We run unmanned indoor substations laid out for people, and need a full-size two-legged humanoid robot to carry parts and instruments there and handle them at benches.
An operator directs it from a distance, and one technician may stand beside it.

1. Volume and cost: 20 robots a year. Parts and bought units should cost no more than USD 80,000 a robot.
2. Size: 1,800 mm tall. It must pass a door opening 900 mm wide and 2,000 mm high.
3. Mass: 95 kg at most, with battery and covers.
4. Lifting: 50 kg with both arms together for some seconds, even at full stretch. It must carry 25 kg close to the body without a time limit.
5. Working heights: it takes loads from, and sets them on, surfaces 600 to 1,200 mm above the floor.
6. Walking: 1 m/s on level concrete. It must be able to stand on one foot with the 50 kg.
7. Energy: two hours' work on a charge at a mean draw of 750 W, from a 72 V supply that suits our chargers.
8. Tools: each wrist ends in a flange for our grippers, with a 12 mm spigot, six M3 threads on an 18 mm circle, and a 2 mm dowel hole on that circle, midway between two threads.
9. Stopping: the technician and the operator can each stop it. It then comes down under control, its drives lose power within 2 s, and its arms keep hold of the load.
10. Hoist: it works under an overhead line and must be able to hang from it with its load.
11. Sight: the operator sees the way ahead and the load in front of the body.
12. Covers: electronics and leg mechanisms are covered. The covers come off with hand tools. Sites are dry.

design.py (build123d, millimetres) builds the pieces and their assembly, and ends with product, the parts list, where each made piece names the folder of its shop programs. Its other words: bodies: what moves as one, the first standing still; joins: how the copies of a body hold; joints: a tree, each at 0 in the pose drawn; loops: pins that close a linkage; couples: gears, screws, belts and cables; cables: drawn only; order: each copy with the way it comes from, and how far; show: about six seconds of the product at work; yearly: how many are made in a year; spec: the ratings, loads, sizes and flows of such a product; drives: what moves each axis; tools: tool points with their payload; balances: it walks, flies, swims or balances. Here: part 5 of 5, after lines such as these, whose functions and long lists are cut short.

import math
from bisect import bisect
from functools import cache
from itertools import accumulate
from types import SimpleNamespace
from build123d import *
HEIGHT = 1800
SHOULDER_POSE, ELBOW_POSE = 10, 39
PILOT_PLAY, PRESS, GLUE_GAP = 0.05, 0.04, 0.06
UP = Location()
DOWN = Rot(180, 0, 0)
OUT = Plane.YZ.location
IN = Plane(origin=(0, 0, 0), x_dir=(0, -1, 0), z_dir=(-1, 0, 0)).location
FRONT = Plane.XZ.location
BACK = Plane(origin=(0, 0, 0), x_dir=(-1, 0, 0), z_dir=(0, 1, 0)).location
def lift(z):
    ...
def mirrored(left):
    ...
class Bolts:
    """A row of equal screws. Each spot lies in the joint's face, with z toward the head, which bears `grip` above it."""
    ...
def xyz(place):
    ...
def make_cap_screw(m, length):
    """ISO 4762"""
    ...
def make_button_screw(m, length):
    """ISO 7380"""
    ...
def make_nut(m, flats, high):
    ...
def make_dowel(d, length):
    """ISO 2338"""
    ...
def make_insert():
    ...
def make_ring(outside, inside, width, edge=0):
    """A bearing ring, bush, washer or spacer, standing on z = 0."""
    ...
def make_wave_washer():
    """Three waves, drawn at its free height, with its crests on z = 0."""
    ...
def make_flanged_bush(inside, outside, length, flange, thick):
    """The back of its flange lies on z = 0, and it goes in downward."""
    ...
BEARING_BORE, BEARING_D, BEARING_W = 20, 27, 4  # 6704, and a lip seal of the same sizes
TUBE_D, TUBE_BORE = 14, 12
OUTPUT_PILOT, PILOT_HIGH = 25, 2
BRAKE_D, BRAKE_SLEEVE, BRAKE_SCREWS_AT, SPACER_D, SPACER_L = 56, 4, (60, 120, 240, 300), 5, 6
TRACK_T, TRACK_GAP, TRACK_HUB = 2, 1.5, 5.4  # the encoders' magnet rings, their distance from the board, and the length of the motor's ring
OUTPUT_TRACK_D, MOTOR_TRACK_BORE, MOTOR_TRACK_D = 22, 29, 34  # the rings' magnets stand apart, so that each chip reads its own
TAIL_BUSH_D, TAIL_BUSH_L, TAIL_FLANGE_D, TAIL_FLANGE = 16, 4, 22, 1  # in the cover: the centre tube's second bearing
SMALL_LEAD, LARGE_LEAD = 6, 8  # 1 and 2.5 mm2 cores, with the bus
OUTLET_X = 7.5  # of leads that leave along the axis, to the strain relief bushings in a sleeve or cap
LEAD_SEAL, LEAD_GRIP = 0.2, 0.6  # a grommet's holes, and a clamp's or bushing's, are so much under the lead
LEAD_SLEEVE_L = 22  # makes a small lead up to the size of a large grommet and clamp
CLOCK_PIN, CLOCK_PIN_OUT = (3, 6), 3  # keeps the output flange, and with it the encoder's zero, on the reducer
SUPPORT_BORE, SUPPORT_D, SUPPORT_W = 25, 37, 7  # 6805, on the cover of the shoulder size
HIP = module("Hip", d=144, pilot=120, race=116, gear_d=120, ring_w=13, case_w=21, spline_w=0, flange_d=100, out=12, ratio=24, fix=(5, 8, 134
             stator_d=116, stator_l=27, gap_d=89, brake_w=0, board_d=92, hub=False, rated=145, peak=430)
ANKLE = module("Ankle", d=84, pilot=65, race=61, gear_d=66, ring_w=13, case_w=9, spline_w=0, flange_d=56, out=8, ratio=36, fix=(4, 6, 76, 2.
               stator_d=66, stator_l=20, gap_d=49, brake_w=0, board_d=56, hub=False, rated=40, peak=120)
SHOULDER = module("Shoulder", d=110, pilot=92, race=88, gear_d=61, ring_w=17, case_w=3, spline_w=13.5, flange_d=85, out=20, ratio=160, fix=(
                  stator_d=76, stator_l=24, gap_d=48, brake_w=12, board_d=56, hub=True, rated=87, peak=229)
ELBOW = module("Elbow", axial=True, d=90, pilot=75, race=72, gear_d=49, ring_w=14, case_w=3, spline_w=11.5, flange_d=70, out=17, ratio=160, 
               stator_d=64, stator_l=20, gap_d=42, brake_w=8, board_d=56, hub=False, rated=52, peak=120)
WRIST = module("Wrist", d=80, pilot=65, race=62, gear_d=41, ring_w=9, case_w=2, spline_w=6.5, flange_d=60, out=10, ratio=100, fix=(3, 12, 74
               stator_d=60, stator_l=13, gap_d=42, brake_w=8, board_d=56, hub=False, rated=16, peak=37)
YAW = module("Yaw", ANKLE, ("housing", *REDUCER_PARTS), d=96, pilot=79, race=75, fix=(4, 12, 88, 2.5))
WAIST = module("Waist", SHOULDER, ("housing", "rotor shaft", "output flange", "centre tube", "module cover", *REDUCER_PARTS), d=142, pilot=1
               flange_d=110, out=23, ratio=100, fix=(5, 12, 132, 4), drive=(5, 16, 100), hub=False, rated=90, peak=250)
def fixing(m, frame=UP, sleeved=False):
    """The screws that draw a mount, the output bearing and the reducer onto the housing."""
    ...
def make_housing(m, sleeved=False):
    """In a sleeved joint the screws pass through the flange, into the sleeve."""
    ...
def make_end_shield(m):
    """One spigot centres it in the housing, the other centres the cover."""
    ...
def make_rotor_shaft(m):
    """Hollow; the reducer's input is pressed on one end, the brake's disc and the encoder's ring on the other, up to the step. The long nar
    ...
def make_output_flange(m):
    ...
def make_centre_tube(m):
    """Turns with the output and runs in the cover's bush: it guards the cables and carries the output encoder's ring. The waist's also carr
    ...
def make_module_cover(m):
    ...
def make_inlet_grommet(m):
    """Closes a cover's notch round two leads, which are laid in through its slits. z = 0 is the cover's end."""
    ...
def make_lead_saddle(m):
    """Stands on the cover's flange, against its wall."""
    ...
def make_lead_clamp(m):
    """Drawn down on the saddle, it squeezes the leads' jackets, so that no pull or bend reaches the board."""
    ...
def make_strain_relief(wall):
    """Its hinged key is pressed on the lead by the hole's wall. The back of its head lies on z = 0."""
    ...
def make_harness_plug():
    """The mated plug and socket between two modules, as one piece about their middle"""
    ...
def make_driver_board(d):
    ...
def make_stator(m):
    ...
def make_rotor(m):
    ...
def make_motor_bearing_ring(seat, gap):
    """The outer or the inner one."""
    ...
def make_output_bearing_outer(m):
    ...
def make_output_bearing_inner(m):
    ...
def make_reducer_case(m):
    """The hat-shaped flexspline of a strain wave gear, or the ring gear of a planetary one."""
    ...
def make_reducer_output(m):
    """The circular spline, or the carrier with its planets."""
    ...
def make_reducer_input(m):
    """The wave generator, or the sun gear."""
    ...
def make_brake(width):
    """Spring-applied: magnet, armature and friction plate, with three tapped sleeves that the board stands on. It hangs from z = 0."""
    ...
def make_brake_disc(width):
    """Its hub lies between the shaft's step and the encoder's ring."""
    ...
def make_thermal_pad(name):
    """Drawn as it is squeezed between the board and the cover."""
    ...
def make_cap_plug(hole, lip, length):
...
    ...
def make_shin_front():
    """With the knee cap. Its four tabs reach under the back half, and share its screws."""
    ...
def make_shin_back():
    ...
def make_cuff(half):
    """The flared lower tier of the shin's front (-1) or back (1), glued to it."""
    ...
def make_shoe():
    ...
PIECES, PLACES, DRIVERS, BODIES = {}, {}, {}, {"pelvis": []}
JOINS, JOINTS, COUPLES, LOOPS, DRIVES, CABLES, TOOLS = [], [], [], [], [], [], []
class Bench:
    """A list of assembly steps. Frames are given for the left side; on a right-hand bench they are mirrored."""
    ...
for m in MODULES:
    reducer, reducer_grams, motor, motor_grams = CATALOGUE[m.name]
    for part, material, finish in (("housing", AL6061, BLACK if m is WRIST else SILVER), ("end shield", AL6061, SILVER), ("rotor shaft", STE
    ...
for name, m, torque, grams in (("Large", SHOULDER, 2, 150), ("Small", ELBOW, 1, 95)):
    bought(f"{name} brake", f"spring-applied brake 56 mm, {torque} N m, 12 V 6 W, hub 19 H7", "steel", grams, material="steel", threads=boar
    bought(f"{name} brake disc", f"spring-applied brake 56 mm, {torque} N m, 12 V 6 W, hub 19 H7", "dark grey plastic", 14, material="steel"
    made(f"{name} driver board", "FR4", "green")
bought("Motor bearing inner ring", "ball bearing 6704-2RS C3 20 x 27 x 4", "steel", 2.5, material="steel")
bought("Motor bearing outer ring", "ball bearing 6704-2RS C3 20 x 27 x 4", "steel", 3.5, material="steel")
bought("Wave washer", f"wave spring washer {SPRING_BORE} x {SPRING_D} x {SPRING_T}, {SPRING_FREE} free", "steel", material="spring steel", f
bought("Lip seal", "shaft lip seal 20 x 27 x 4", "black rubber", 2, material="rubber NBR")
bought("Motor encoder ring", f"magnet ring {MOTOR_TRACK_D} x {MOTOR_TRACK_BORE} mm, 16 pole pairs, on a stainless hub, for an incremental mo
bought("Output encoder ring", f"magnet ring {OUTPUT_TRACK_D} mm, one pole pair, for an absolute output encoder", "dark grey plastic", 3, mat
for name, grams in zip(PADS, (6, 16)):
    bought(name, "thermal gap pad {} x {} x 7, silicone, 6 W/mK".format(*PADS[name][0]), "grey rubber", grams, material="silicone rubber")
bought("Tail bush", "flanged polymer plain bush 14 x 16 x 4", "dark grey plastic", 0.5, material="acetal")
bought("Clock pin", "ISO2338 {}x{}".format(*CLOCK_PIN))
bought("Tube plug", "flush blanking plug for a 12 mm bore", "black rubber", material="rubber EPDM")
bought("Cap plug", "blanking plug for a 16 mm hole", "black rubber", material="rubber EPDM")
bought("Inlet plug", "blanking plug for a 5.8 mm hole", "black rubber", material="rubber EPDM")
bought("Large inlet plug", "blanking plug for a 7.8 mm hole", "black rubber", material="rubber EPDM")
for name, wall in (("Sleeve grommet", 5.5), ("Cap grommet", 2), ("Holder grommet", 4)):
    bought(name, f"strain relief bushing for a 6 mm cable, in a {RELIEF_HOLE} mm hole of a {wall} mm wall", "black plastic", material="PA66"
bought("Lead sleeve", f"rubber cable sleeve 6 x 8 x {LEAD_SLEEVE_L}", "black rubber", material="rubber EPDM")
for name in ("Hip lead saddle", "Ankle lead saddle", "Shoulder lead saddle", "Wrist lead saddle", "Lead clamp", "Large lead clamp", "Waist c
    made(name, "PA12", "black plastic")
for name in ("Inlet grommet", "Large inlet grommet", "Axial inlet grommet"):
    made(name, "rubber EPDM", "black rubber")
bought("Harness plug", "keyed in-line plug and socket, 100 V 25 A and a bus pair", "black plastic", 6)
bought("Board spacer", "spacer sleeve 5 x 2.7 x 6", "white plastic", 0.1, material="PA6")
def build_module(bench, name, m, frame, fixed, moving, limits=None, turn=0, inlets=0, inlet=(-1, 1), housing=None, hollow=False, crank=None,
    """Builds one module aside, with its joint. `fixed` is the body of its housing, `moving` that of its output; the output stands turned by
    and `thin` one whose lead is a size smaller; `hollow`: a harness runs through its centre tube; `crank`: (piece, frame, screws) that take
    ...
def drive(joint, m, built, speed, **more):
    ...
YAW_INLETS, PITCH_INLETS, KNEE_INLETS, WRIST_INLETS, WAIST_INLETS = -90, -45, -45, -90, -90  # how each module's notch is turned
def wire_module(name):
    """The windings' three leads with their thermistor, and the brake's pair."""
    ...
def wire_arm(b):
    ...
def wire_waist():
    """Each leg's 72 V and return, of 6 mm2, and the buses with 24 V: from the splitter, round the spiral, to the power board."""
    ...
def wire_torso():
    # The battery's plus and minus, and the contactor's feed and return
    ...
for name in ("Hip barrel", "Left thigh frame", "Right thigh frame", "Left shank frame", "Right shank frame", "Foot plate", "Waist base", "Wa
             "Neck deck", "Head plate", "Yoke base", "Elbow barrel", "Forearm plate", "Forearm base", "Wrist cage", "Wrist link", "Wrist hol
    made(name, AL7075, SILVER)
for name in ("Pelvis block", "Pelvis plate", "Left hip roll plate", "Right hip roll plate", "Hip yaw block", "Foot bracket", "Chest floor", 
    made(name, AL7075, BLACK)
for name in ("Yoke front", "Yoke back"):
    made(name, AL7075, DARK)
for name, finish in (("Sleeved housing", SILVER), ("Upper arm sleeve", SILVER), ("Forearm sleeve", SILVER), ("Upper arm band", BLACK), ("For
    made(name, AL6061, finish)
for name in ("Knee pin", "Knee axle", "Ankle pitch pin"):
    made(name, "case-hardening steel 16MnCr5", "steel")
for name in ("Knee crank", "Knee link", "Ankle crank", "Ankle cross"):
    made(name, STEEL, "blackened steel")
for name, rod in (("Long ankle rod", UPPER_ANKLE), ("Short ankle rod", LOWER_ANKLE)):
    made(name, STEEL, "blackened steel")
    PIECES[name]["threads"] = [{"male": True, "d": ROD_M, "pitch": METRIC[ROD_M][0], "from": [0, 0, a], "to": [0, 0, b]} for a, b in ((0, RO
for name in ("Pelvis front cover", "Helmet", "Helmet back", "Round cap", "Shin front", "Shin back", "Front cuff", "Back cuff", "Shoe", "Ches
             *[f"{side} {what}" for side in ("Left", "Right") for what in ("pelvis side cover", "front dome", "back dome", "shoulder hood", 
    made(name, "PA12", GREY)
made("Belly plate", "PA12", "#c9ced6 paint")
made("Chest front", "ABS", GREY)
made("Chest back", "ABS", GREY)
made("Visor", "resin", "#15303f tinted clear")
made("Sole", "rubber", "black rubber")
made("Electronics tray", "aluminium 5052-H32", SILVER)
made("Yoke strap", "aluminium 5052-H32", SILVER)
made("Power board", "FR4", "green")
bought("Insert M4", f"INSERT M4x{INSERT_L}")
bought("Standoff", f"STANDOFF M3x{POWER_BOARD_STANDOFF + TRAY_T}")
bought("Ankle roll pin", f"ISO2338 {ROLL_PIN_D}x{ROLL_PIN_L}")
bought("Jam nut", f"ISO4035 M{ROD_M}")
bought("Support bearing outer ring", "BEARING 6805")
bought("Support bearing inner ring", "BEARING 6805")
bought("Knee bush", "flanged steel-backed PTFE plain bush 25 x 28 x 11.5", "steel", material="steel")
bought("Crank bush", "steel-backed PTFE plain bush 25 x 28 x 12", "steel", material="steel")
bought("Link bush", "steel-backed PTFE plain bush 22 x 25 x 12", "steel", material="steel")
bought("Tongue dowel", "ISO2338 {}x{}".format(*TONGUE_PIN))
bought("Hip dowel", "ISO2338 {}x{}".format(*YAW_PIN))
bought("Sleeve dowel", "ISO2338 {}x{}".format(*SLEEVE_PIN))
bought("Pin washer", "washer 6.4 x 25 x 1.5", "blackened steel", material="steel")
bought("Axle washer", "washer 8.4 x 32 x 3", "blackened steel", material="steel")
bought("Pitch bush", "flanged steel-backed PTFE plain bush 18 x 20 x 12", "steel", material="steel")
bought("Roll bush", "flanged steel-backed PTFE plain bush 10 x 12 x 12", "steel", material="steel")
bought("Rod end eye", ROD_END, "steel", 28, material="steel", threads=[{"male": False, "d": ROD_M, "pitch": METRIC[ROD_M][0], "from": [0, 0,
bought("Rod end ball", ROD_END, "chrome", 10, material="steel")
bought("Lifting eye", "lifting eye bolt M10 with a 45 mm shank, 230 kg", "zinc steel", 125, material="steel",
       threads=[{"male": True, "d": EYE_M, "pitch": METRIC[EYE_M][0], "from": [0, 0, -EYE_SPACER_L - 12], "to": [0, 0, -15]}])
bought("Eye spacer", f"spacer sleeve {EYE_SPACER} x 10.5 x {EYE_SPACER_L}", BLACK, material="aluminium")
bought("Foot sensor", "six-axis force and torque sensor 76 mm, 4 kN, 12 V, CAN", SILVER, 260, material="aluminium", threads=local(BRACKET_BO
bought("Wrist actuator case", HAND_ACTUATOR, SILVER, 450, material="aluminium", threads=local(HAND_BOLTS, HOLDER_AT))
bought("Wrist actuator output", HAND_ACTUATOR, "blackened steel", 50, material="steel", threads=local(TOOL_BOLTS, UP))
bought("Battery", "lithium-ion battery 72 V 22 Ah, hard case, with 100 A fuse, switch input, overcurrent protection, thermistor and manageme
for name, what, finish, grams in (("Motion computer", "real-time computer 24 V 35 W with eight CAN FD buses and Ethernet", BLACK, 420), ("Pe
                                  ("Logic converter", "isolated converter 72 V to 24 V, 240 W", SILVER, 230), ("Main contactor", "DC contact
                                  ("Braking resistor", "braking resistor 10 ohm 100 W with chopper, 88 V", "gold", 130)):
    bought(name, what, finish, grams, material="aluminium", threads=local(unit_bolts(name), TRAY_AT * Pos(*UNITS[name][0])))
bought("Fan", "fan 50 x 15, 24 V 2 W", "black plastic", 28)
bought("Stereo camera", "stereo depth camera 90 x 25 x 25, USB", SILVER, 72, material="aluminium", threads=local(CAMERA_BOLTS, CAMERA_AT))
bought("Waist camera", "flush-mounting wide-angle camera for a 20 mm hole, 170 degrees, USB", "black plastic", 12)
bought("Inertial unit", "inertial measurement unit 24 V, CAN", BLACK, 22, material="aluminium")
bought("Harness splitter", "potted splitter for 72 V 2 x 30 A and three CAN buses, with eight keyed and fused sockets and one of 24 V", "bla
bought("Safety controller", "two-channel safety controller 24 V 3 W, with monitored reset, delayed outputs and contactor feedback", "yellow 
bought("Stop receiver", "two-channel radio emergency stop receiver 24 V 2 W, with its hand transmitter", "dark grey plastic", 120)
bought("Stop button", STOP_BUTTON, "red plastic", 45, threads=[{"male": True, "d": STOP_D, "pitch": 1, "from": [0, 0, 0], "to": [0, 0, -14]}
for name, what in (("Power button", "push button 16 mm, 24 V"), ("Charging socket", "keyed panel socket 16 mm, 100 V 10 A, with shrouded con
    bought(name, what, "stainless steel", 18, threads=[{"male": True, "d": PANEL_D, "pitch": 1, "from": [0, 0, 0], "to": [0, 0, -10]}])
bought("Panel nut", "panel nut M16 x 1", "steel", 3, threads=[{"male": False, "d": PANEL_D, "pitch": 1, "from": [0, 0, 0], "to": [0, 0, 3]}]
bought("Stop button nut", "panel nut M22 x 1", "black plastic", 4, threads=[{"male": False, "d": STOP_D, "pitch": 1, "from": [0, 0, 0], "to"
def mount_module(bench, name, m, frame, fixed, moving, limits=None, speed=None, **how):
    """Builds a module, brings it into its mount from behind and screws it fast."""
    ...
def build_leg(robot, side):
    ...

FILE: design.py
def build_arm(robot, side):
    b = robot.on(side)
    n = b.named
    ring, yoke, upper, elbow, fore, wrist, hand = (n(what) for what in ("shoulder", "yoke", "upper arm", "elbow link", "forearm", "wrist link", "wrist flange"))
    b.put("Arm collar", COLLAR_AT, "torso")
    b.screw(COLLAR_BOLTS, "torso", well=24)
    pinned = b.aside()
    disc = pinned.put("Shoulder disc", DISC_AT, ring)
    for spot in TONGUE_PINS:
        pinned.press("Tongue dowel", spot * lift(-12), ring, disc, travel=14)
    b.bring(n("shoulder disc with its dowels"), pinned, DISC_AT, 60)
    b.screw(DISC_DRIVE, ring)
    top = b.aside()
    top.put("Shoulder ring", SHOULDER_ROLL_AT, ring)
    roll = mount_module(top, n("shoulder roll"), SHOULDER, SHOULDER_ROLL_AT, ring, yoke, (-10, 120), 120)
    b.bring(n("shoulder"), top, ARM * FRONT, TONGUE_PIN[1] - 11.5, (OUT, 80))
    b.screw(TONGUE_BOLTS, ring)
    b.put("Shoulder hood", ARM, ring, ARM * BACK, 130)
    b.screw(BAND_BOLTS, ring)
    b.put("Yoke front", YOKE_FRONT_AT, yoke)
    b.screw(YOKE_DRIVE, yoke)
    back = b.aside()
    plate = back.put("Yoke back", YOKE_BACK_AT, yoke)
    rings = [back.copy("Support bearing outer ring", YOKE_BACK_AT, yoke), back.copy("Support bearing inner ring", YOKE_BACK_AT, ring)]
    back.step(rings, YOKE_BACK_AT * DOWN, 20)
    JOINS.extend([[rings[0], plate, "press"], [rings[1], roll.cover, "glue"]])
    b.bring(n("yoke back"), back, YOKE_BACK_AT, 40)

    def sleeved(on, name, frame, fixed, moving, cup, band, inlets, hollow=False):
        built = build_module(on, name, ELBOW, frame, fixed, moving, (-90, 90), housing="Sleeved housing", hollow=hollow)
        on.bring(f"{name} module", built, frame)
        on.put(band, frame, fixed)
        on.screw(fixing(ELBOW, frame, True), fixed)
        for spot in inlets:
            on.press("Sleeve grommet", frame * spot, fixed, cup)
        drive(name, ELBOW, built, 180)

    limb = b.aside()
    barrel = limb.put("Elbow barrel", ELBOW_MOTOR_AT, upper)
    for spot in ELBOW_PINS:
        limb.press("Sleeve dowel", spot * lift(SLEEVE_PIN_OUT - SLEEVE_PIN[1]), upper, barrel, travel=12)
    cup = limb.put("Upper arm sleeve", ARM_YAW_AT, upper)
    limb.screw(ELBOW_BOLTS, upper, well=110)
    sleeved(limb, n("upper arm yaw"), ARM_YAW_AT, upper, yoke, cup, "Upper arm band", UPPER_INLETS)
    limb.put("Yoke base", YOKE_BASE_AT, yoke)
    limb.screw(ARM_YAW_DRIVE, yoke)
    mount_module(limb, n("elbow"), ELBOW, ELBOW_MOTOR_AT, upper, elbow, (ELBOW_POSE - 120, ELBOW_POSE), 180, turn=-ELBOW_POSE)
    cap = limb.put("Elbow cap", ELBOW_MOTOR_AT, upper, IN)
    limb.screw(ELBOW_CAP_BOLTS, upper)
    face = ELBOW_MOTOR_AT * lift(cap_floor(ELBOW, ELBOW_DEEP) - 2)
    limb.press("Cap plug", face * DOWN, upper, cap)
    for k in (-1, 1):
        limb.press("Cap grommet", face * Pos(k * OUTLET_X, ELBOW.y_outlet) * DOWN, upper, cap)
    limb.put("Forearm plate", FORE_PLATE_AT, elbow)
    limb.screw(ELBOW_DRIVE, elbow)

    low = b.aside()
    cage = low.put("Wrist cage", WRIST_MOTOR_AT, fore)
    for spot in WRIST_PINS:
        low.press("Sleeve dowel", spot * lift(SLEEVE_PIN_OUT - SLEEVE_PIN[1]), fore, cage, travel=12)
    cup = low.put("Forearm sleeve", FORE_ROLL_AT, fore)
    low.screw(WRIST_BOLTS, fore, well=100)
    sleeved(low, n("forearm roll"), FORE_ROLL_AT, fore, elbow, cup, "Forearm band", FORE_INLETS, hollow=True)
    low.put("Forearm base", FORE_BASE_TURNED, elbow)
    low.screw(FORE_ROLL_DRIVE, elbow)
    mount_module(low, n("wrist pitch"), WRIST, WRIST_MOTOR_AT, fore, wrist, (-60, 60), 180, inlets=WRIST_INLETS)
    cap = low.press("Wrist cap", WRIST_MOTOR_AT, fore, cage, IN)
    low.press("Cap plug", WRIST_MOTOR_AT * lift(cap_floor(WRIST, WRIST_DEEP) - 2) * DOWN, fore, cap)
    low.put("Wrist link", WRIST_LINK_AT, wrist)
    low.screw(WRIST_DRIVE, wrist)
    holder = low.put("Wrist holder", HOLDER_TURNED, wrist, IN)
    low.screw(HOLDER_BOLTS, wrist)
    low.press("Holder grommet", HOLDER_AT * DOWN, wrist, holder)
    actuator = [low.copy("Wrist actuator case", HOLDER_AT, wrist), low.copy("Wrist actuator output", HOLDER_AT, hand)]
    low.step(actuator, HOLDER_AT, 80)
    low.screw(HAND_BOLTS, wrist)
    low.hinge(n("wrist yaw"), wrist, hand, HOLDER_AT * lift(HAND_L), (-45, 45))
    DRIVES.append({"joint": n("wrist yaw"), "by": actuator, "rated": 12, "peak": 36, "speed": 180, "brake": True})
    TOOLS.append({"on": actuator[1], "at": xyz(b.at(HOLDER_AT * lift(HAND_L))), "payload_kg": 25})
    limb.bring(n("forearm"), low, FOREARM * DOWN, 80)
    limb.screw(FORE_BOLTS, elbow)
    b.bring(n("arm"), limb, ARM * DOWN, 60)
    for bolts in YOKE_BOLTS:
        b.screw(bolts, yoke)
    wire_arm(b)
    b.put("Yoke strap", STRAP_AT, yoke)
    b.screw(STRAP_BOLT, yoke)
    for dome, frame, bolts in zip(("Front dome", "Back dome"), (YOKE_FRONT_AT, YOKE_BACK_AT), CAP_BOLTS):
        b.put(dome, ARM, yoke, frame)
        b.put("Round cap", frame * lift(YOKE_T + bolts.grip + 2 - CAP_T), yoke)
        b.screw(bolts, yoke)


def build_chest(robot):
    robot.put("Chest floor", FLOOR_AT, "torso")
    robot.screw(SIDE_HEAD_BOLTS, "torso")
    robot.step([robot.copy("Fan", place, "torso") for place in paired([FAN_AT])], DOWN, 25)
    robot.screw(FAN_BOLTS, "torso")
    tray = Bench()
    sheet = tray.put("Electronics tray", TRAY_AT, "torso")
    for spot in POWER_BOARD_BOLTS.spots:
        tray.press("Standoff", spot * lift(-POWER_BOARD_STANDOFF - TRAY_T), "torso", sheet, FRONT)
    robot.bring("tray", tray, UP)
    robot.screw(TRAY_BOLTS, "torso")
    robot.put("Power board", POWER_BOARD_AT, "torso")
    robot.screw(POWER_BOARD_BOLTS, "torso")
    for name, (centre, *_) in UNITS.items():
        robot.put(name, TRAY_AT * Pos(*centre), "torso")
        robot.screw(unit_bolts(name), "torso")
    robot.put("Battery", BATTERY_AT, "torso", FRONT, 150)
    robot.screw(BATTERY_BOLTS, "torso")
    for side in SIDES:
        b, wall = robot.on(side), Bench(side)
        wall.put("Chest side", SHOULDER_AT, "torso")
        mount_module(wall, b.named("shoulder pitch"), SHOULDER, SHOULDER_AT, "torso", b.named("shoulder"), (-170 - SHOULDER_POSE, 60 - SHOULDER_POSE), 120, turn=SHOULDER_POSE, inlets=180, hollow=True)
        b.bring(b.named("chest side"), wall, OUT)
        b.screw(FLOOR_BOLTS, "torso")
    for turn in (0, 180):
        robot.put("Shoulder beam", Rot(0, 0, turn) * BEAM_AT, "torso")
    robot.screw(Bolts(5, paired(BEAM_BOLTS.spots), BEAM_BOLTS.grip, 9), "torso")
    head = Bench()
    head.put("Neck post", NECK_AT, "torso")
    head.put("Head plate", HEAD_PLATE_AT, "torso", UP)
    head.screw(HEAD_BOLTS, "torso", well=65)
    head.put("Neck deck", DECK_AT, "torso", DOWN)
    head.screw(NECK_BOLTS, "torso")
    robot.bring("neck", head, UP)
    robot.screw(DECK_BOLTS, "torso")
    for spot in EYES:
        robot.put("Eye spacer", spot, "torso")
        robot.put("Lifting eye", spot * lift(EYE_SPACER_L), "torso")
    for name, frame in STOP_UNITS.items():
        robot.put(name, frame, "torso")
        robot.screw(STOP_UNIT_BOLTS, "torso", frame)
    eyes = Bench()
    eyes.inserts(CAMERA_FOOT_BOLTS, "torso", eyes.put("Camera bracket", UP, "torso"))
    eyes.put("Stereo camera", CAMERA_AT, "torso")
    eyes.screw(CAMERA_BOLTS, "torso")
    robot.bring("camera", eyes, FRONT, 60)
    robot.screw(CAMERA_FOOT_BOLTS, "torso")
    face = Bench()
    helmet = face.put("Helmet", UP, "torso")
    face.inserts(HELMET_BOLTS, "torso", helmet)
    JOINS.append([face.put("Visor", UP, "torso", FRONT, 100), helmet, "glue"])
    robot.bring("face", face, FRONT, 160)
    robot.screw(HELMET_BOLTS, "torso")
    robot.put("Helmet back", UP, "torso", BACK, 80)
    robot.screw(NAPE_BOLTS, "torso", well=70)
    for place in (UP, Rot(0, 0, 180)):
        robot.put("Chest posts", place, "torso", place * OUT)
    robot.put("Chest front", UP, "torso", FRONT, 160)
    back = Bench()
    back.put("Chest back", UP, "torso")
    for (x, z, _), name, nut in zip(PANEL, ("Stop button", "Power button", "Charging socket"), ("Stop button nut", "Panel nut", "Panel nut")):
        back.put(name, Pos(x, STOP_Y - STOP_SEAT, z) * BACK, "torso")
        back.put(nut, Pos(x, STOP_Y - CHEST_WALL - 0.03, z) * FRONT, "torso")
    robot.bring("back", back, BACK, 160)
    for bolts in CHEST_BOLTS:
        robot.screw(Bolts(4, paired(bolts.spots), bolts.grip, 5.5, "Button"), "torso")


def build_waist(robot):
    robot.put("Waist base", WAIST_AT, "torso")
    waist = mount_module(robot, "waist", WAIST, WAIST_AT, "torso", "pelvis", (-90, 90), 180, inlets=WAIST_INLETS, inlet=(1,), hollow=True)
    robot.step([robot.copy("Waist side", place, "torso") for place in paired([WAIST_SIDE_AT])], UP, 40)
    robot.screw(SIDE_FOOT_BOLTS, "torso")
    JOINS.append([robot.put("Waist cable spool", Rot(0, 0, SPOOL_TURN), "pelvis", travel=20), waist.pipe, "glue"])
    pan = Bench()
    pan.inserts(PAN_BOLTS, "torso", pan.put("Waist cable pan", UP, "torso"))
    robot.bring("cable pan", pan, UP, 50)
    robot.screw(PAN_BOLTS, "torso")
    front = Bench()
    belly = front.put("Belly plate", UP, "torso")
    front.inserts(BELLY_BOLTS, "torso", belly)
    bracket = robot.put("Waist bracket", BRACKET_AT, "torso")
    robot.screw(WAIST_BRACKET_BOLTS, "torso")
    JOINS.append([robot.put("Waist camera", LENS_AT, "torso", travel=20), bracket, "glue"])  # bedded in silicone, which peels
    robot.bring("belly", front, FRONT)
    robot.screw(BELLY_BOLTS, "torso")
    robot.put("Pelvis block", PELVIS_AT, "pelvis", DOWN)
    robot.screw(WAIST_DRIVE, "pelvis")


def build_lower_body(robot):
    hips = Bench()
    hips.put("Pelvis plate", PELVIS_PLATE_AT, "pelvis")
    for b in map(hips.on, SIDES):
        mount_module(b, b.named("hip roll"), HIP, ROLL_AT, "pelvis", b.named("hip roll link"), (-30, 40), 450, inlets=180, inlet=(-1,))
    robot.bring("hip roll drives", hips, BACK, 80)
    robot.screw(PELVIS_BOLTS, "pelvis", well=90)
    robot.put("Inertial unit", IMU_AT, "pelvis", travel=20)
    robot.screw(IMU_BOLTS, "pelvis")
    robot.put("Harness splitter", UP, "pelvis", OUT, 50)
    robot.screw(SPLITTER_BOLTS, "pelvis")
    legs = [build_leg(robot, side) for side in SIDES]
    buckle = Bench()
    buckle.inserts(LAP_BOLTS, "pelvis", buckle.put("Pelvis front cover", UP, "pelvis"))
    robot.bring("pelvis front", buckle, FRONT, 90)
    robot.screw(BUCKLE_BOLTS, "pelvis")
    for b, leg in legs:
        b.slide([b.copy("Pelvis side cover", UP, "pelvis")], (BACK, 96), (OUT, 200))
        b.screw(BELT_BOLTS, "pelvis", well=80)
        b.bring(b.named("leg"), leg, OUT, PILOT_HIGH + 0.5, (DOWN, 220))
        b.screw(PITCH_DRIVE, b.named("thigh"))
        half = b.aside()
        JOINS.append([half.put("Outer thigh fairing", UP, b.named("thigh")), half.put("Outer thigh top", UP, b.named("thigh")), "glue"])
        b.bring(b.named("outer thigh shell"), half, OUT, 130)
        b.screw(OUTER_FAIRING_BOLTS, b.named("thigh"), well=100)
    robot.screw(LAP_BOLTS, "pelvis")


SIDES = ("left", "right")
ROBOT = Bench()
build_waist(ROBOT)
build_lower_body(ROBOT)
build_chest(ROBOT)
for side in SIDES:
    build_arm(ROBOT, side)
wire_waist()
wire_torso()
for name in DRIVERS:
    wire_module(name)


def copies(name, piece):
    return [place * piece for place in PLACES[name]]


if __name__ == "__main__":
    assembly = Compound(children=[
        *copies("Waist base", make_waist_base()),  # Waist base
        *copies("Waist housing", make_housing(WAIST)),  # Waist housing
        *copies("Waist rotor shaft", make_rotor_shaft(WAIST)),  # Waist rotor shaft
        *copies("Waist output bearing outer ring", make_output_bearing_outer(WAIST)),  # Waist output bearing outer ring
        *copies("Waist output bearing inner ring", make_output_bearing_inner(WAIST)),  # Waist output bearing inner ring

        *copies("Waist reducer case", make_reducer_case(WAIST)),  # Waist reducer case
        *copies("Waist reducer output", make_reducer_output(WAIST)),  # Waist reducer output
        *copies("Waist reducer input", make_reducer_input(WAIST)),  # Waist reducer input
        *copies("Waist output flange", make_output_flange(WAIST)),  # Waist output flange
        *copies("Waist centre tube", make_centre_tube(WAIST)),  # Waist centre tube
        *copies("Waist module cover", make_module_cover(WAIST)),  # Waist module cover
        *copies("Shoulder housing", make_housing(SHOULDER)),  # Shoulder housing
        *copies("Motor bearing outer ring", make_motor_bearing_ring(BEARING_D, 0.1)),  # Motor bearing outer ring
        *copies("Motor bearing inner ring", make_motor_bearing_ring(BEARING_BORE, -0.1)),  # Motor bearing inner ring
        *copies("Wave washer", make_wave_washer()),  # Wave washer
        *copies("Shoulder stator", make_stator(SHOULDER)),  # Shoulder stator
        *copies("Shoulder rotor shaft", make_rotor_shaft(SHOULDER)),  # Shoulder rotor shaft
        *copies("Shoulder rotor", make_rotor(SHOULDER)),  # Shoulder rotor
        *copies("Lip seal", make_ring(BEARING_D + 0.1, BEARING_BORE - 0.1, BEARING_W, 0.3)),  # Lip seal
        *copies("Shoulder end shield", make_end_shield(SHOULDER)),  # Shoulder end shield
        *copies("Large brake", make_brake(SHOULDER.brake_w)),  # Large brake
        *copies("Large brake disc", make_brake_disc(SHOULDER.brake_w)),  # Large brake disc
        *copies("Motor encoder ring", make_motor_encoder_ring()),  # Motor encoder ring
        *copies("Shoulder output bearing outer ring", make_output_bearing_outer(SHOULDER)),  # Shoulder output bearing outer ring
        *copies("Shoulder output bearing inner ring", make_output_bearing_inner(SHOULDER)),  # Shoulder output bearing inner ring
        *copies("Shoulder reducer case", make_reducer_case(SHOULDER)),  # Shoulder reducer case
        *copies("Shoulder reducer output", make_reducer_output(SHOULDER)),  # Shoulder reducer output
        *copies("Shoulder reducer input", make_reducer_input(SHOULDER)),  # Shoulder reducer input
        *copies("Shoulder output flange", make_output_flange(SHOULDER)),  # Shoulder output flange
        *copies("Shoulder centre tube", make_centre_tube(SHOULDER)),  # Shoulder centre tube
        *copies("Output encoder ring", make_ring(OUTPUT_TRACK_D, TUBE_D + GLUE_GAP, TRACK_T)),  # Output encoder ring
        *copies("Small driver board", make_driver_board(ANKLE.board_d)),  # Small driver board
        *copies("Thermal pad", make_thermal_pad("Thermal pad")),  # Thermal pad
        *copies("Large thermal pad", make_thermal_pad("Large thermal pad")),  # Large thermal pad
        *copies("Shoulder module cover", make_module_cover(SHOULDER)),  # Shoulder module cover
        *copies("Cap screw M3x10, thread lock", make_cap_screw(3, 10)),  # Cap screw M3x10, thread lock
        *copies("Inlet grommet", make_inlet_grommet(ANKLE)),  # Inlet grommet
        *copies("Large inlet grommet", make_inlet_grommet(HIP)),  # Large inlet grommet
        *copies("Axial inlet grommet", make_inlet_grommet(ELBOW)),  # Axial inlet grommet
        *copies("Hip lead saddle", make_lead_saddle(HIP)),  # Hip lead saddle
        *copies("Ankle lead saddle", make_lead_saddle(ANKLE)),  # Ankle lead saddle
        *copies("Shoulder lead saddle", make_lead_saddle(SHOULDER)),  # Shoulder lead saddle
        *copies("Wrist lead saddle", make_lead_saddle(WRIST)),  # Wrist lead saddle
        *copies("Lead clamp", make_lead_clamp(WRIST)),  # Lead clamp
        *copies("Large lead clamp", make_lead_clamp(HIP)),  # Large lead clamp
        *copies("Lead sleeve", make_ring(LARGE_LEAD, SMALL_LEAD, LEAD_SLEEVE_L)),  # Lead sleeve
        *copies("Button screw M3x25", make_button_screw(3, 25)),  # Button screw M3x25
        *copies("Button screw M3x30", make_button_screw(3, 30)),  # Button screw M3x30
        *copies("Inlet plug", make_plug(SMALL_LEAD - LEAD_SEAL, 3)),  # Inlet plug
        *copies("Large inlet plug", make_plug(LARGE_LEAD - LEAD_SEAL, 3)),  # Large inlet plug
        *copies("Tail bush", make_flanged_bush(TUBE_D + 0.06, TAIL_BUSH_D + PRESS, TAIL_BUSH_L, TAIL_FLANGE_D, TAIL_FLANGE)),  # Tail bush
        *copies("Clock pin", make_dowel(*CLOCK_PIN)),  # Clock pin
        *copies("Cap screw M4x30, thread lock", make_cap_screw(4, 30)),  # Cap screw M4x30, thread lock
        *copies("Waist side", make_waist_side()),  # Waist side
        *copies("Cap screw M5x16, thread lock", make_cap_screw(5, 16)),  # Cap screw M5x16, thread lock
        *copies("Belly plate", make_belly_plate()),  # Belly plate
        *copies("Insert M4", make_insert()),  # Insert M4
        *copies("Waist bracket", make_waist_bracket()),  # Waist bracket
        *copies("Waist camera", make_waist_camera()),  # Waist camera
        *copies("Waist cable spool", make_cable_spool()),  # Waist cable spool
        *copies("Waist cable pan", make_cable_pan()),  # Waist cable pan
        *copies("Button screw M4x16", make_button_screw(4, 16)),  # Button screw M4x16
        *copies("Cap screw M5x14, thread lock", make_cap_screw(5, 14)),  # Cap screw M5x14, thread lock
        *copies("Cap screw M4x10, thread lock", make_cap_screw(4, 10)),  # Cap screw M4x10, thread lock
        *copies("Pelvis block", make_pelvis_block()),  # Pelvis block
        *copies("Pelvis plate", make_pelvis_plate()),  # Pelvis plate
        *copies("Cap screw M8x25, thread lock", make_cap_screw(8, 25)),  # Cap screw M8x25, thread lock
        *copies("Hip housing", make_housing(HIP)),  # Hip housing
        *copies("Hip stator", make_stator(HIP)),  # Hip stator
        *copies("Hip rotor shaft", make_rotor_shaft(HIP)),  # Hip rotor shaft
        *copies("Hip rotor", make_rotor(HIP)),  # Hip rotor
        *copies("Hip end shield", make_end_shield(HIP)),  # Hip end shield
        *copies("Board spacer", make_ring(SPACER_D, 2.7, SPACER_L)),  # Board spacer
        *copies("Hip output bearing outer ring", make_output_bearing_outer(HIP)),  # Hip output bearing outer ring
        *copies("Hip output bearing inner ring", make_output_bearing_inner(HIP)),  # Hip output bearing inner ring
        *copies("Hip reducer case", make_reducer_case(HIP)),  # Hip reducer case
        *copies("Hip reducer output", make_reducer_output(HIP)),  # Hip reducer output
        *copies("Hip reducer input", make_reducer_input(HIP)),  # Hip reducer input
        *copies("Hip output flange", make_output_flange(HIP)),  # Hip output flange
        *copies("Hip centre tube", make_centre_tube(HIP)),  # Hip centre tube
        *copies("Tube plug", make_plug(TUBE_BORE, 6)),  # Tube plug
        *copies("Large driver board", make_driver_board(HIP.board_d)),  # Large driver board
        *copies("Cap screw M2.5x10, thread lock", make_cap_screw(2.5, 10)),  # Cap screw M2.5x10, thread lock
        *copies("Hip module cover", make_module_cover(HIP)),  # Hip module cover
        *copies("Cap plug", make_cap_plug(CAP_MOUTH, 19, 2)),  # Cap plug
        *copies("Cap screw M5x45, thread lock", make_cap_screw(5, 45)),  # Cap screw M5x45, thread lock
        *copies("Inertial unit", make_inertial_unit()),  # Inertial unit
        *copies("Harness splitter", make_harness_splitter()),  # Harness splitter
        *copies("Left hip roll plate", make_hip_roll_plate()),  # Left hip roll plate
        *copies("Cap screw M6x25, thread lock", make_cap_screw(6, 25)),  # Cap screw M6x25, thread lock
        *copies("Hip dowel", make_dowel(*YAW_PIN)),  # Hip dowel
        *copies("Hip yaw block", make_hip_yaw_block()),  # Hip yaw block
        *copies("Yaw housing", make_housing(YAW)),  # Yaw housing
        *copies("Yaw output bearing outer ring", make_output_bearing_outer(YAW)),  # Yaw output bearing outer ring
        *copies("Yaw output bearing inner ring", make_output_bearing_inner(YAW)),  # Yaw output bearing inner ring
        *copies("Yaw reducer case", make_reducer_case(YAW)),  # Yaw reducer case
        *copies("Yaw reducer output", make_reducer_output(YAW)),  # Yaw reducer output
        *copies("Yaw reducer input", make_reducer_input(YAW)),  # Yaw reducer input
        *copies("Ankle housing", make_housing(ANKLE)),  # Ankle housing
        *copies("Ankle stator", make_stator(ANKLE)),  # Ankle stator
        *copies("Ankle rotor shaft", make_rotor_shaft(ANKLE)),  # Ankle rotor shaft
        *copies("Ankle rotor", make_rotor(ANKLE)),  # Ankle rotor
        *copies("Ankle end shield", make_end_shield(ANKLE)),  # Ankle end shield
        *copies("Ankle output bearing outer ring", make_output_bearing_outer(ANKLE)),  # Ankle output bearing outer ring
        *copies("Ankle output bearing inner ring", make_output_bearing_inner(ANKLE)),  # Ankle output bearing inner ring
        *copies("Ankle reducer case", make_reducer_case(ANKLE)),  # Ankle reducer case
        *copies("Ankle reducer output", make_reducer_output(ANKLE)),  # Ankle reducer output
        *copies("Ankle reducer input", make_reducer_input(ANKLE)),  # Ankle reducer input
        *copies("Ankle output flange", make_output_flange(ANKLE)),  # Ankle output flange
        *copies("Ankle centre tube", make_centre_tube(ANKLE)),  # Ankle centre tube
        *copies("Ankle module cover", make_module_cover(ANKLE)),  # Ankle module cover
        *copies("Hip barrel", make_hip_barrel()),  # Hip barrel
        *copies("Cap screw M5x20, thread lock", make_cap_screw(5, 20)),  # Cap screw M5x20, thread lock
        *copies("Left hip cover", make_hip_cover()),  # Left hip cover
        *copies("Button screw M4x10", make_button_screw(4, 10)),  # Button screw M4x10
        *copies("Cap screw M6x20, thread lock", make_cap_screw(6, 20)),  # Cap screw M6x20, thread lock
        *copies("Left thigh frame", make_thigh_frame()),  # Left thigh frame
        *copies("Knee bush", make_flanged_bush(AXLE_D + 0.01, AXLE_BUSH_D + PRESS, AXLE_BUSH_L, 35, AXLE_BUSH_FLANGE)),  # Knee bush
        *copies("Knee crank", make_knee_crank()),  # Knee crank
        *copies("Left shank frame", make_shank_frame()),  # Left shank frame
        *copies("Pitch bush", make_flanged_bush(PITCH_PIN_D + 0.02, PITCH_PIN_D + 2 * BUSH_WALL + PRESS, BUSH_L, 26, BUSH_WALL)),  # Pitch bush
        *copies("Ankle cross", make_ankle_cross()),  # Ankle cross
        *copies("Ankle pitch pin", make_ankle_pitch_pin()),  # Ankle pitch pin
        *copies("Foot bracket", make_foot_bracket()),  # Foot bracket
        *copies("Roll bush", make_flanged_bush(ROLL_PIN_D + 0.05, ROLL_PIN_D + 2 * BUSH_WALL + PRESS, BUSH_L, 18, BUSH_WALL)),  # Roll bush
        *copies("Foot sensor", make_foot_sensor()),  # Foot sensor
        *copies("Ankle roll pin", make_dowel(ROLL_PIN_D, ROLL_PIN_L)),  # Ankle roll pin
        *copies("Ankle crank", make_ankle_crank()),  # Ankle crank
        *copies("Long ankle rod", make_ankle_rod(UPPER_ANKLE.length)),  # Long ankle rod
        *copies("Jam nut", make_nut(ROD_M, 13, JAM_NUT)),  # Jam nut
        *copies("Rod end eye", make_rod_end_eye()),  # Rod end eye
        *copies("Rod end ball", make_rod_end_ball()),  # Rod end ball
        *copies("Button screw M8x22, thread lock", make_button_screw(8, 22)),  # Button screw M8x22, thread lock
        *copies("Short ankle rod", make_ankle_rod(LOWER_ANKLE.length)),  # Short ankle rod
        *copies("Knee axle", make_knee_axle()),  # Knee axle
        *copies("Axle washer", make_ring(32, 8.4, AXLE_BOLT.grip)),  # Axle washer
        *copies("Button screw M8x16, thread lock", make_button_screw(8, 16)),  # Button screw M8x16, thread lock
        *copies("Pin washer", make_ring(PIN_HEAD - 1, 6.4, PIN_WASHER_T)),  # Pin washer
        *copies("Knee link", make_knee_link()),  # Knee link
        *copies("Link bush", make_ring(LINK_EYES[1][1] + PRESS, PIN_D + 0.01, LINK_BUSH_L, 0.4)),  # Link bush
        *copies("Crank bush", make_ring(LINK_EYES[0][1] + PRESS, CRANK_PIN_D + 0.01, LINK_BUSH_L, 0.4)),  # Crank bush
        *copies("Knee pin", make_knee_pin()),  # Knee pin
        *copies("Harness plug", make_harness_plug()),  # Harness plug
        *copies("Shin front", make_shin_front()),  # Shin front
        *copies("Front cuff", make_cuff(-1)),  # Front cuff
        *copies("Shin back", make_shin_back()),  # Shin back
        *copies("Back cuff", make_cuff(1)),  # Back cuff
        *copies("Button screw M4x40", make_button_screw(4, 40)),  # Button screw M4x40
        *copies("Button screw M4x30", make_button_screw(4, 30)),  # Button screw M4x30
        *copies("Shoe", make_shoe()),  # Shoe
        *copies("Foot plate", make_foot_plate()),  # Foot plate
        *copies("Sole", make_sole()),  # Sole
        *copies("Cap screw M6x12, thread lock", make_cap_screw(6, 12)),  # Cap screw M6x12, thread lock
        *copies("Left inner thigh fairing", make_thigh_fairing(-1, 0)),  # Left inner thigh fairing
        *copies("Right hip roll plate", mirrored(make_hip_roll_plate())),  # Right hip roll plate
        *copies("Right hip cover", mirrored(make_hip_cover())),  # Right hip cover
        *copies("Right thigh frame", mirrored(make_thigh_frame())),  # Right thigh frame
        *copies("Right shank frame", mirrored(make_shank_frame())),  # Right shank frame
        *copies("Right inner thigh fairing", mirrored(make_thigh_fairing(-1, 0))),  # Right inner thigh fairing
        *copies("Pelvis front cover", make_pelvis_front_cover()),  # Pelvis front cover
        *copies("Left pelvis side cover", make_pelvis_side_cover()),  # Left pelvis side cover
        *copies("Left outer thigh fairing", make_thigh_fairing(1, 0)),  # Left outer thigh fairing
        *copies("Left outer thigh top", make_thigh_fairing(1, 1)),  # Left outer thigh top
        *copies("Right pelvis side cover", mirrored(make_pelvis_side_cover())),  # Right pelvis side cover
        *copies("Right outer thigh fairing", mirrored(make_thigh_fairing(1, 0))),  # Right outer thigh fairing
        *copies("Right outer thigh top", mirrored(make_thigh_fairing(1, 1))),  # Right outer thigh top
        *copies("Button screw M4x8", make_button_screw(4, 8)),  # Button screw M4x8
        *copies("Chest floor", make_chest_floor()),  # Chest floor
        *copies("Fan", make_fan()),  # Fan
        *copies("Cap screw M3x20, thread lock", make_cap_screw(3, 20)),  # Cap screw M3x20, thread lock
        *copies("Electronics tray", make_electronics_tray()),  # Electronics tray
        *copies("Standoff", make_standoff()),  # Standoff
        *copies("Power board", make_power_board()),  # Power board
        *copies("Cap screw M3x6, thread lock", make_cap_screw(3, 6)),  # Cap screw M3x6, thread lock
        *copies("Motion computer", make_unit("Motion computer")),  # Motion computer
        *copies("Perception computer", make_unit("Perception computer")),  # Perception computer
        *copies("Logic converter", make_unit("Logic converter")),  # Logic converter
        *copies("Main contactor", make_unit("Main contactor")),  # Main contactor
        *copies("Braking resistor", make_unit("Braking resistor")),  # Braking resistor
        *copies("Battery", make_battery()),  # Battery
        *copies("Chest side", make_chest_side()),  # Chest side
        *copies("Shoulder beam", make_shoulder_beam()),  # Shoulder beam
        *copies("Neck post", make_neck_post()),  # Neck post
        *copies("Head plate", make_head_plate()),  # Head plate
        *copies("Cap screw M4x12, thread lock", make_cap_screw(4, 12)),  # Cap screw M4x12, thread lock
        *copies("Neck deck", make_neck_deck()),  # Neck deck
        *copies("Eye spacer", make_ring(EYE_SPACER, 10.5, EYE_SPACER_L)),  # Eye spacer
        *copies("Lifting eye", make_lifting_eye()),  # Lifting eye
        *copies("Safety controller", make_stop_unit()),  # Safety controller
        *copies("Stop receiver", make_stop_unit()),  # Stop receiver
        *copies("Camera bracket", make_camera_bracket()),  # Camera bracket
        *copies("Stereo camera", make_stereo_camera()),  # Stereo camera
        *copies("Helmet", make_helmet()),  # Helmet
        *copies("Visor", make_visor()),  # Visor
        *copies("Helmet back", make_helmet_back()),  # Helmet back
        *copies("Chest posts", make_chest_posts()),  # Chest posts
        *copies("Chest front", make_chest_front()),  # Chest front
        *copies("Chest back", make_chest_back()),  # Chest back
        *copies("Stop button", make_stop_button()),  # Stop button
        *copies("Stop button nut", make_ring(29, STOP_D, 5)),  # Stop button nut
        *copies("Power button", make_panel_part(0.5)),  # Power button
        *copies("Panel nut", make_nut(PANEL_D, 19, 3)),  # Panel nut
        *copies("Charging socket", make_panel_part(9)),  # Charging socket
        *copies("Button screw M4x20", make_button_screw(4, 20)),  # Button screw M4x20
        *copies("Arm collar", make_arm_collar()),  # Arm collar
        *copies("Shoulder disc", make_shoulder_disc()),  # Shoulder disc
        *copies("Tongue dowel", make_dowel(*TONGUE_PIN)),  # Tongue dowel
        *copies("Left shoulder ring", make_shoulder_ring()),  # Left shoulder ring
        *copies("Left shoulder hood", make_shoulder_hood()),  # Left shoulder hood
        *copies("Yoke front", make_yoke_front()),  # Yoke front
        *copies("Yoke back", make_yoke_back()),  # Yoke back
        *copies("Support bearing outer ring", make_ring(SUPPORT_D, 29.2, SUPPORT_W, 0.3)),  # Support bearing outer ring
        *copies("Support bearing inner ring", make_ring(28.8, SUPPORT_BORE, SUPPORT_W, 0.3)),  # Support bearing inner ring
        *copies("Upper arm sleeve", make_upper_arm_sleeve()),  # Upper arm sleeve
        *copies("Elbow barrel", make_elbow_barrel()),  # Elbow barrel
        *copies("Cap screw M5x12, thread lock", make_cap_screw(5, 12)),  # Cap screw M5x12, thread lock
        *copies("Sleeved housing", make_housing(ELBOW, sleeved=True)),  # Sleeved housing
        *copies("Elbow stator", make_stator(ELBOW)),  # Elbow stator
        *copies("Elbow rotor shaft", make_rotor_shaft(ELBOW)),  # Elbow rotor shaft
        *copies("Elbow rotor", make_rotor(ELBOW)),  # Elbow rotor
        *copies("Elbow end shield", make_end_shield(ELBOW)),  # Elbow end shield
        *copies("Small brake", make_brake(ELBOW.brake_w)),  # Small brake
        *copies("Small brake disc", make_brake_disc(ELBOW.brake_w)),  # Small brake disc
        *copies("Elbow output bearing outer ring", make_output_bearing_outer(ELBOW)),  # Elbow output bearing outer ring
        *copies("Elbow output bearing inner ring", make_output_bearing_inner(ELBOW)),  # Elbow output bearing inner ring
        *copies("Elbow reducer case", make_reducer_case(ELBOW)),  # Elbow reducer case
        *copies("Elbow reducer output", make_reducer_output(ELBOW)),  # Elbow reducer output
        *copies("Elbow reducer input", make_reducer_input(ELBOW)),  # Elbow reducer input
        *copies("Elbow output flange", make_output_flange(ELBOW)),  # Elbow output flange
        *copies("Elbow centre tube", make_centre_tube(ELBOW)),  # Elbow centre tube
        *copies("Elbow module cover", make_module_cover(ELBOW)),  # Elbow module cover
        *copies("Upper arm band", make_band(*UPPER_BAND)),  # Upper arm band
        *copies("Cap screw M3x30, thread lock", make_cap_screw(3, 30)),  # Cap screw M3x30, thread lock
        *copies("Sleeve grommet", make_strain_relief(5.5)),  # Sleeve grommet
        *copies("Sleeve dowel", make_dowel(*SLEEVE_PIN)),  # Sleeve dowel
        *copies("Yoke base", make_yoke_base()),  # Yoke base
        *copies("Elbow housing", make_housing(ELBOW)),  # Elbow housing
        *copies("Cap screw M3x25, thread lock", make_cap_screw(3, 25)),  # Cap screw M3x25, thread lock
        *copies("Elbow cap", make_elbow_cap()),  # Elbow cap
        *copies("Cap grommet", make_strain_relief(1.5)),  # Cap grommet
        *copies("Holder grommet", make_strain_relief(HAND_FLOOR - 1)),  # Holder grommet
        *copies("Forearm plate", make_forearm_plate()),  # Forearm plate
        *copies("Forearm sleeve", make_forearm_sleeve()),  # Forearm sleeve
        *copies("Wrist cage", make_wrist_cage()),  # Wrist cage
        *copies("Forearm band", make_band(*FORE_BAND)),  # Forearm band
        *copies("Forearm base", make_forearm_base()),  # Forearm base
        *copies("Wrist housing", make_housing(WRIST)),  # Wrist housing
        *copies("Wrist stator", make_stator(WRIST)),  # Wrist stator
        *copies("Wrist rotor shaft", make_rotor_shaft(WRIST)),  # Wrist rotor shaft
        *copies("Wrist rotor", make_rotor(WRIST)),  # Wrist rotor
        *copies("Wrist end shield", make_end_shield(WRIST)),  # Wrist end shield
        *copies("Wrist output bearing outer ring", make_output_bearing_outer(WRIST)),  # Wrist output bearing outer ring
        *copies("Wrist output bearing inner ring", make_output_bearing_inner(WRIST)),  # Wrist output bearing inner ring
        *copies("Wrist reducer case", make_reducer_case(WRIST)),  # Wrist reducer case
        *copies("Wrist reducer output", make_reducer_output(WRIST)),  # Wrist reducer output
        *copies("Wrist reducer input", make_reducer_input(WRIST)),  # Wrist reducer input
        *copies("Wrist output flange", make_output_flange(WRIST)),  # Wrist output flange
        *copies("Wrist centre tube", make_centre_tube(WRIST)),  # Wrist centre tube
        *copies("Wrist module cover", make_module_cover(WRIST)),  # Wrist module cover
        *copies("Wrist cap", make_wrist_cap()),  # Wrist cap
        *copies("Wrist link", make_wrist_link()),  # Wrist link
        *copies("Wrist holder", make_wrist_holder()),  # Wrist holder
        *copies("Wrist actuator case", make_wrist_actuator_case()),  # Wrist actuator case
        *copies("Wrist actuator output", make_wrist_actuator_output()),  # Wrist actuator output
        *copies("Button screw M3x10", make_button_screw(3, 10)),  # Button screw M3x10
        *copies("Yoke strap", make_yoke_strap()),  # Yoke strap
        *copies("Left front dome", make_front_dome()),  # Left front dome
        *copies("Round cap", make_round_cap()),  # Round cap
        *copies("Button screw M3x35", make_button_screw(3, 35)),  # Button screw M3x35
        *copies("Left back dome", make_back_dome()),  # Left back dome
        *copies("Cap screw M2.5x14, thread lock", make_cap_screw(2.5, 14)),  # Cap screw M2.5x14, thread lock
        *copies("Cap screw M2.5x6, thread lock", make_cap_screw(2.5, 6)),  # Cap screw M2.5x6, thread lock
        *copies("Cap screw M5x35, thread lock", make_cap_screw(5, 35)),  # Cap screw M5x35, thread lock
        *copies("Cap screw M2.5x12, thread lock", make_cap_screw(2.5, 12)),  # Cap screw M2.5x12, thread lock
        *copies("Button screw M6x12, thread lock", make_button_screw(6, 12)),  # Button screw M6x12, thread lock
        *copies("Right shoulder ring", mirrored(make_shoulder_ring())),  # Right shoulder ring
        *copies("Right shoulder hood", mirrored(make_shoulder_hood())),  # Right shoulder hood
        *copies("Right front dome", mirrored(make_front_dome())),  # Right front dome
        *copies("Right back dome", mirrored(make_back_dome())),  # Right back dome
    ])

def pose(seconds, waist=0, **limbs):
    """A key frame. Legs: (hip roll, hip yaw, hip pitch, knee, ankle pitch, ankle roll); arms: (shoulder pitch, shoulder roll, upper arm yaw, elbow, forearm roll, wrist pitch, wrist yaw)."""
    names = {"leg": ("hip roll", "hip yaw", "hip pitch", "knee", "ankle pitch", "ankle roll"), "arm": ("shoulder pitch", "shoulder roll", "upper arm yaw", "elbow", "forearm roll", "wrist pitch", "wrist yaw")}
    move = {f"{side} {axis}": angle for side in SIDES for limb, axes in names.items() for axis, angle in zip(axes, limbs.get(f"{side}_{limb}", (0,) * len(axes)))}
    return {"move": {"waist": waist, **move}, "seconds": seconds}


STEP, SWING, BACKSWING = (6, 10, -60, 85, -12, -6), (-40, 8, 0, -25, 0, 0, 0), (22, 14, 0, 0, 0, 0, 0)
CARRY, SET_DOWN, REACH = (-10, 0, 10, 0, 0, 15, 0), (-22, 0, 10, -8, 0, 25, 0), (-100, 20, -15, 10, 50, -45, 30)
SHOW = [pose(1, left_leg=STEP, left_arm=BACKSWING, right_arm=SWING), pose(0.6), pose(1, right_leg=STEP, left_arm=SWING, right_arm=BACKSWING), pose(0.8, left_arm=CARRY, right_arm=CARRY),
        pose(0.8, 40, left_arm=CARRY, right_arm=CARRY), pose(0.6, 40, left_arm=SET_DOWN, right_arm=SET_DOWN), pose(1, left_arm=REACH, right_arm=REACH), pose(1.2)]

product = {
    "name": "Full-size bipedal humanoid robot",
    "yearly": 20,
    "pieces": {name: PIECES[name] for name in PLACES},
    "bodies": BODIES,
    "joins": JOINS,
    "joints": JOINTS,
    "loops": LOOPS,
    "couples": COUPLES,
    "drives": DRIVES,
    "tools": TOOLS,
    "balances": True,
    # Rails. 72 V (84 V charged) from the battery, 40 A lasting and 100 A for seconds, behind its own 100 A fuse; the power button and the charging socket hang on its management. It goes by four single cores
    # of 16 mm2 with screwed lugs to the power board, and through the contactor to a 125 V fuse for each harness: each leg 30 A, each arm 15 A, waist 10 A, braking resistor 10 A, whose chopper holds the rail under 88 V.
    # No lead grows thinner behind its fuse: 1 mm2 to each arm's last actuator, and 6 mm2 for each leg's 72 V and return, which cross the waist as single cores in a spiral.
    # The splitter on the pelvis gives each hip roll, hip yaw, hip pitch and knee driver a fused lead of its own, and the inertial unit 24 V; the ankle's drivers hang on the knee's, behind 10 A.
    # The large drivers give 17 A, and 50 A at the peak; the small ones 7 and 15 A.
    # 24 V, 10 A, from the converter, which is fed ahead of the contactor through 5 A: both computers. 24 V, 1 A, made on the power board: the fans, the safety controller and its receiver, and the inertial unit.
    # Each driver board makes its own 3.3 V, and 12 V, 1 A, for its gates and its brake; the lower ankle's feeds the foot sensor with it.
    # Each motor, thermistor, brake and pair of encoders hangs on the driver board of its module. Six CAN FD buses run from the motion computer over the power board, where each is terminated:
    # one to each arm, on to its last wrist actuator, one to each leg, on to its foot sensor, one to the waist and one to the inertial unit. Both cameras hang on the perception computer, and that on Ethernet.
    # The stop button and the radio stop each break both channels of the safety controller. It tells the motion computer, which has 1.5 s to bring the robot down to a crouch, and then drops the
    # contactor; if the mirror contact stays open, it opens the battery's switch too. The brakes of waist and arms close; the legs have none, so the robot works on a tether from its lifting eyes.
    # Only a reset from the hand transmitter closes the contactor again.
    "cables": CABLES,
    "order": ROBOT.steps,
    "show": SHOW,
    "spec": {"size": [None, None, HEIGHT], "grams": 95000, "volts": 72, "watts": 750, "run_hours": 2},  # the watts are an estimate of the mean in walking
}
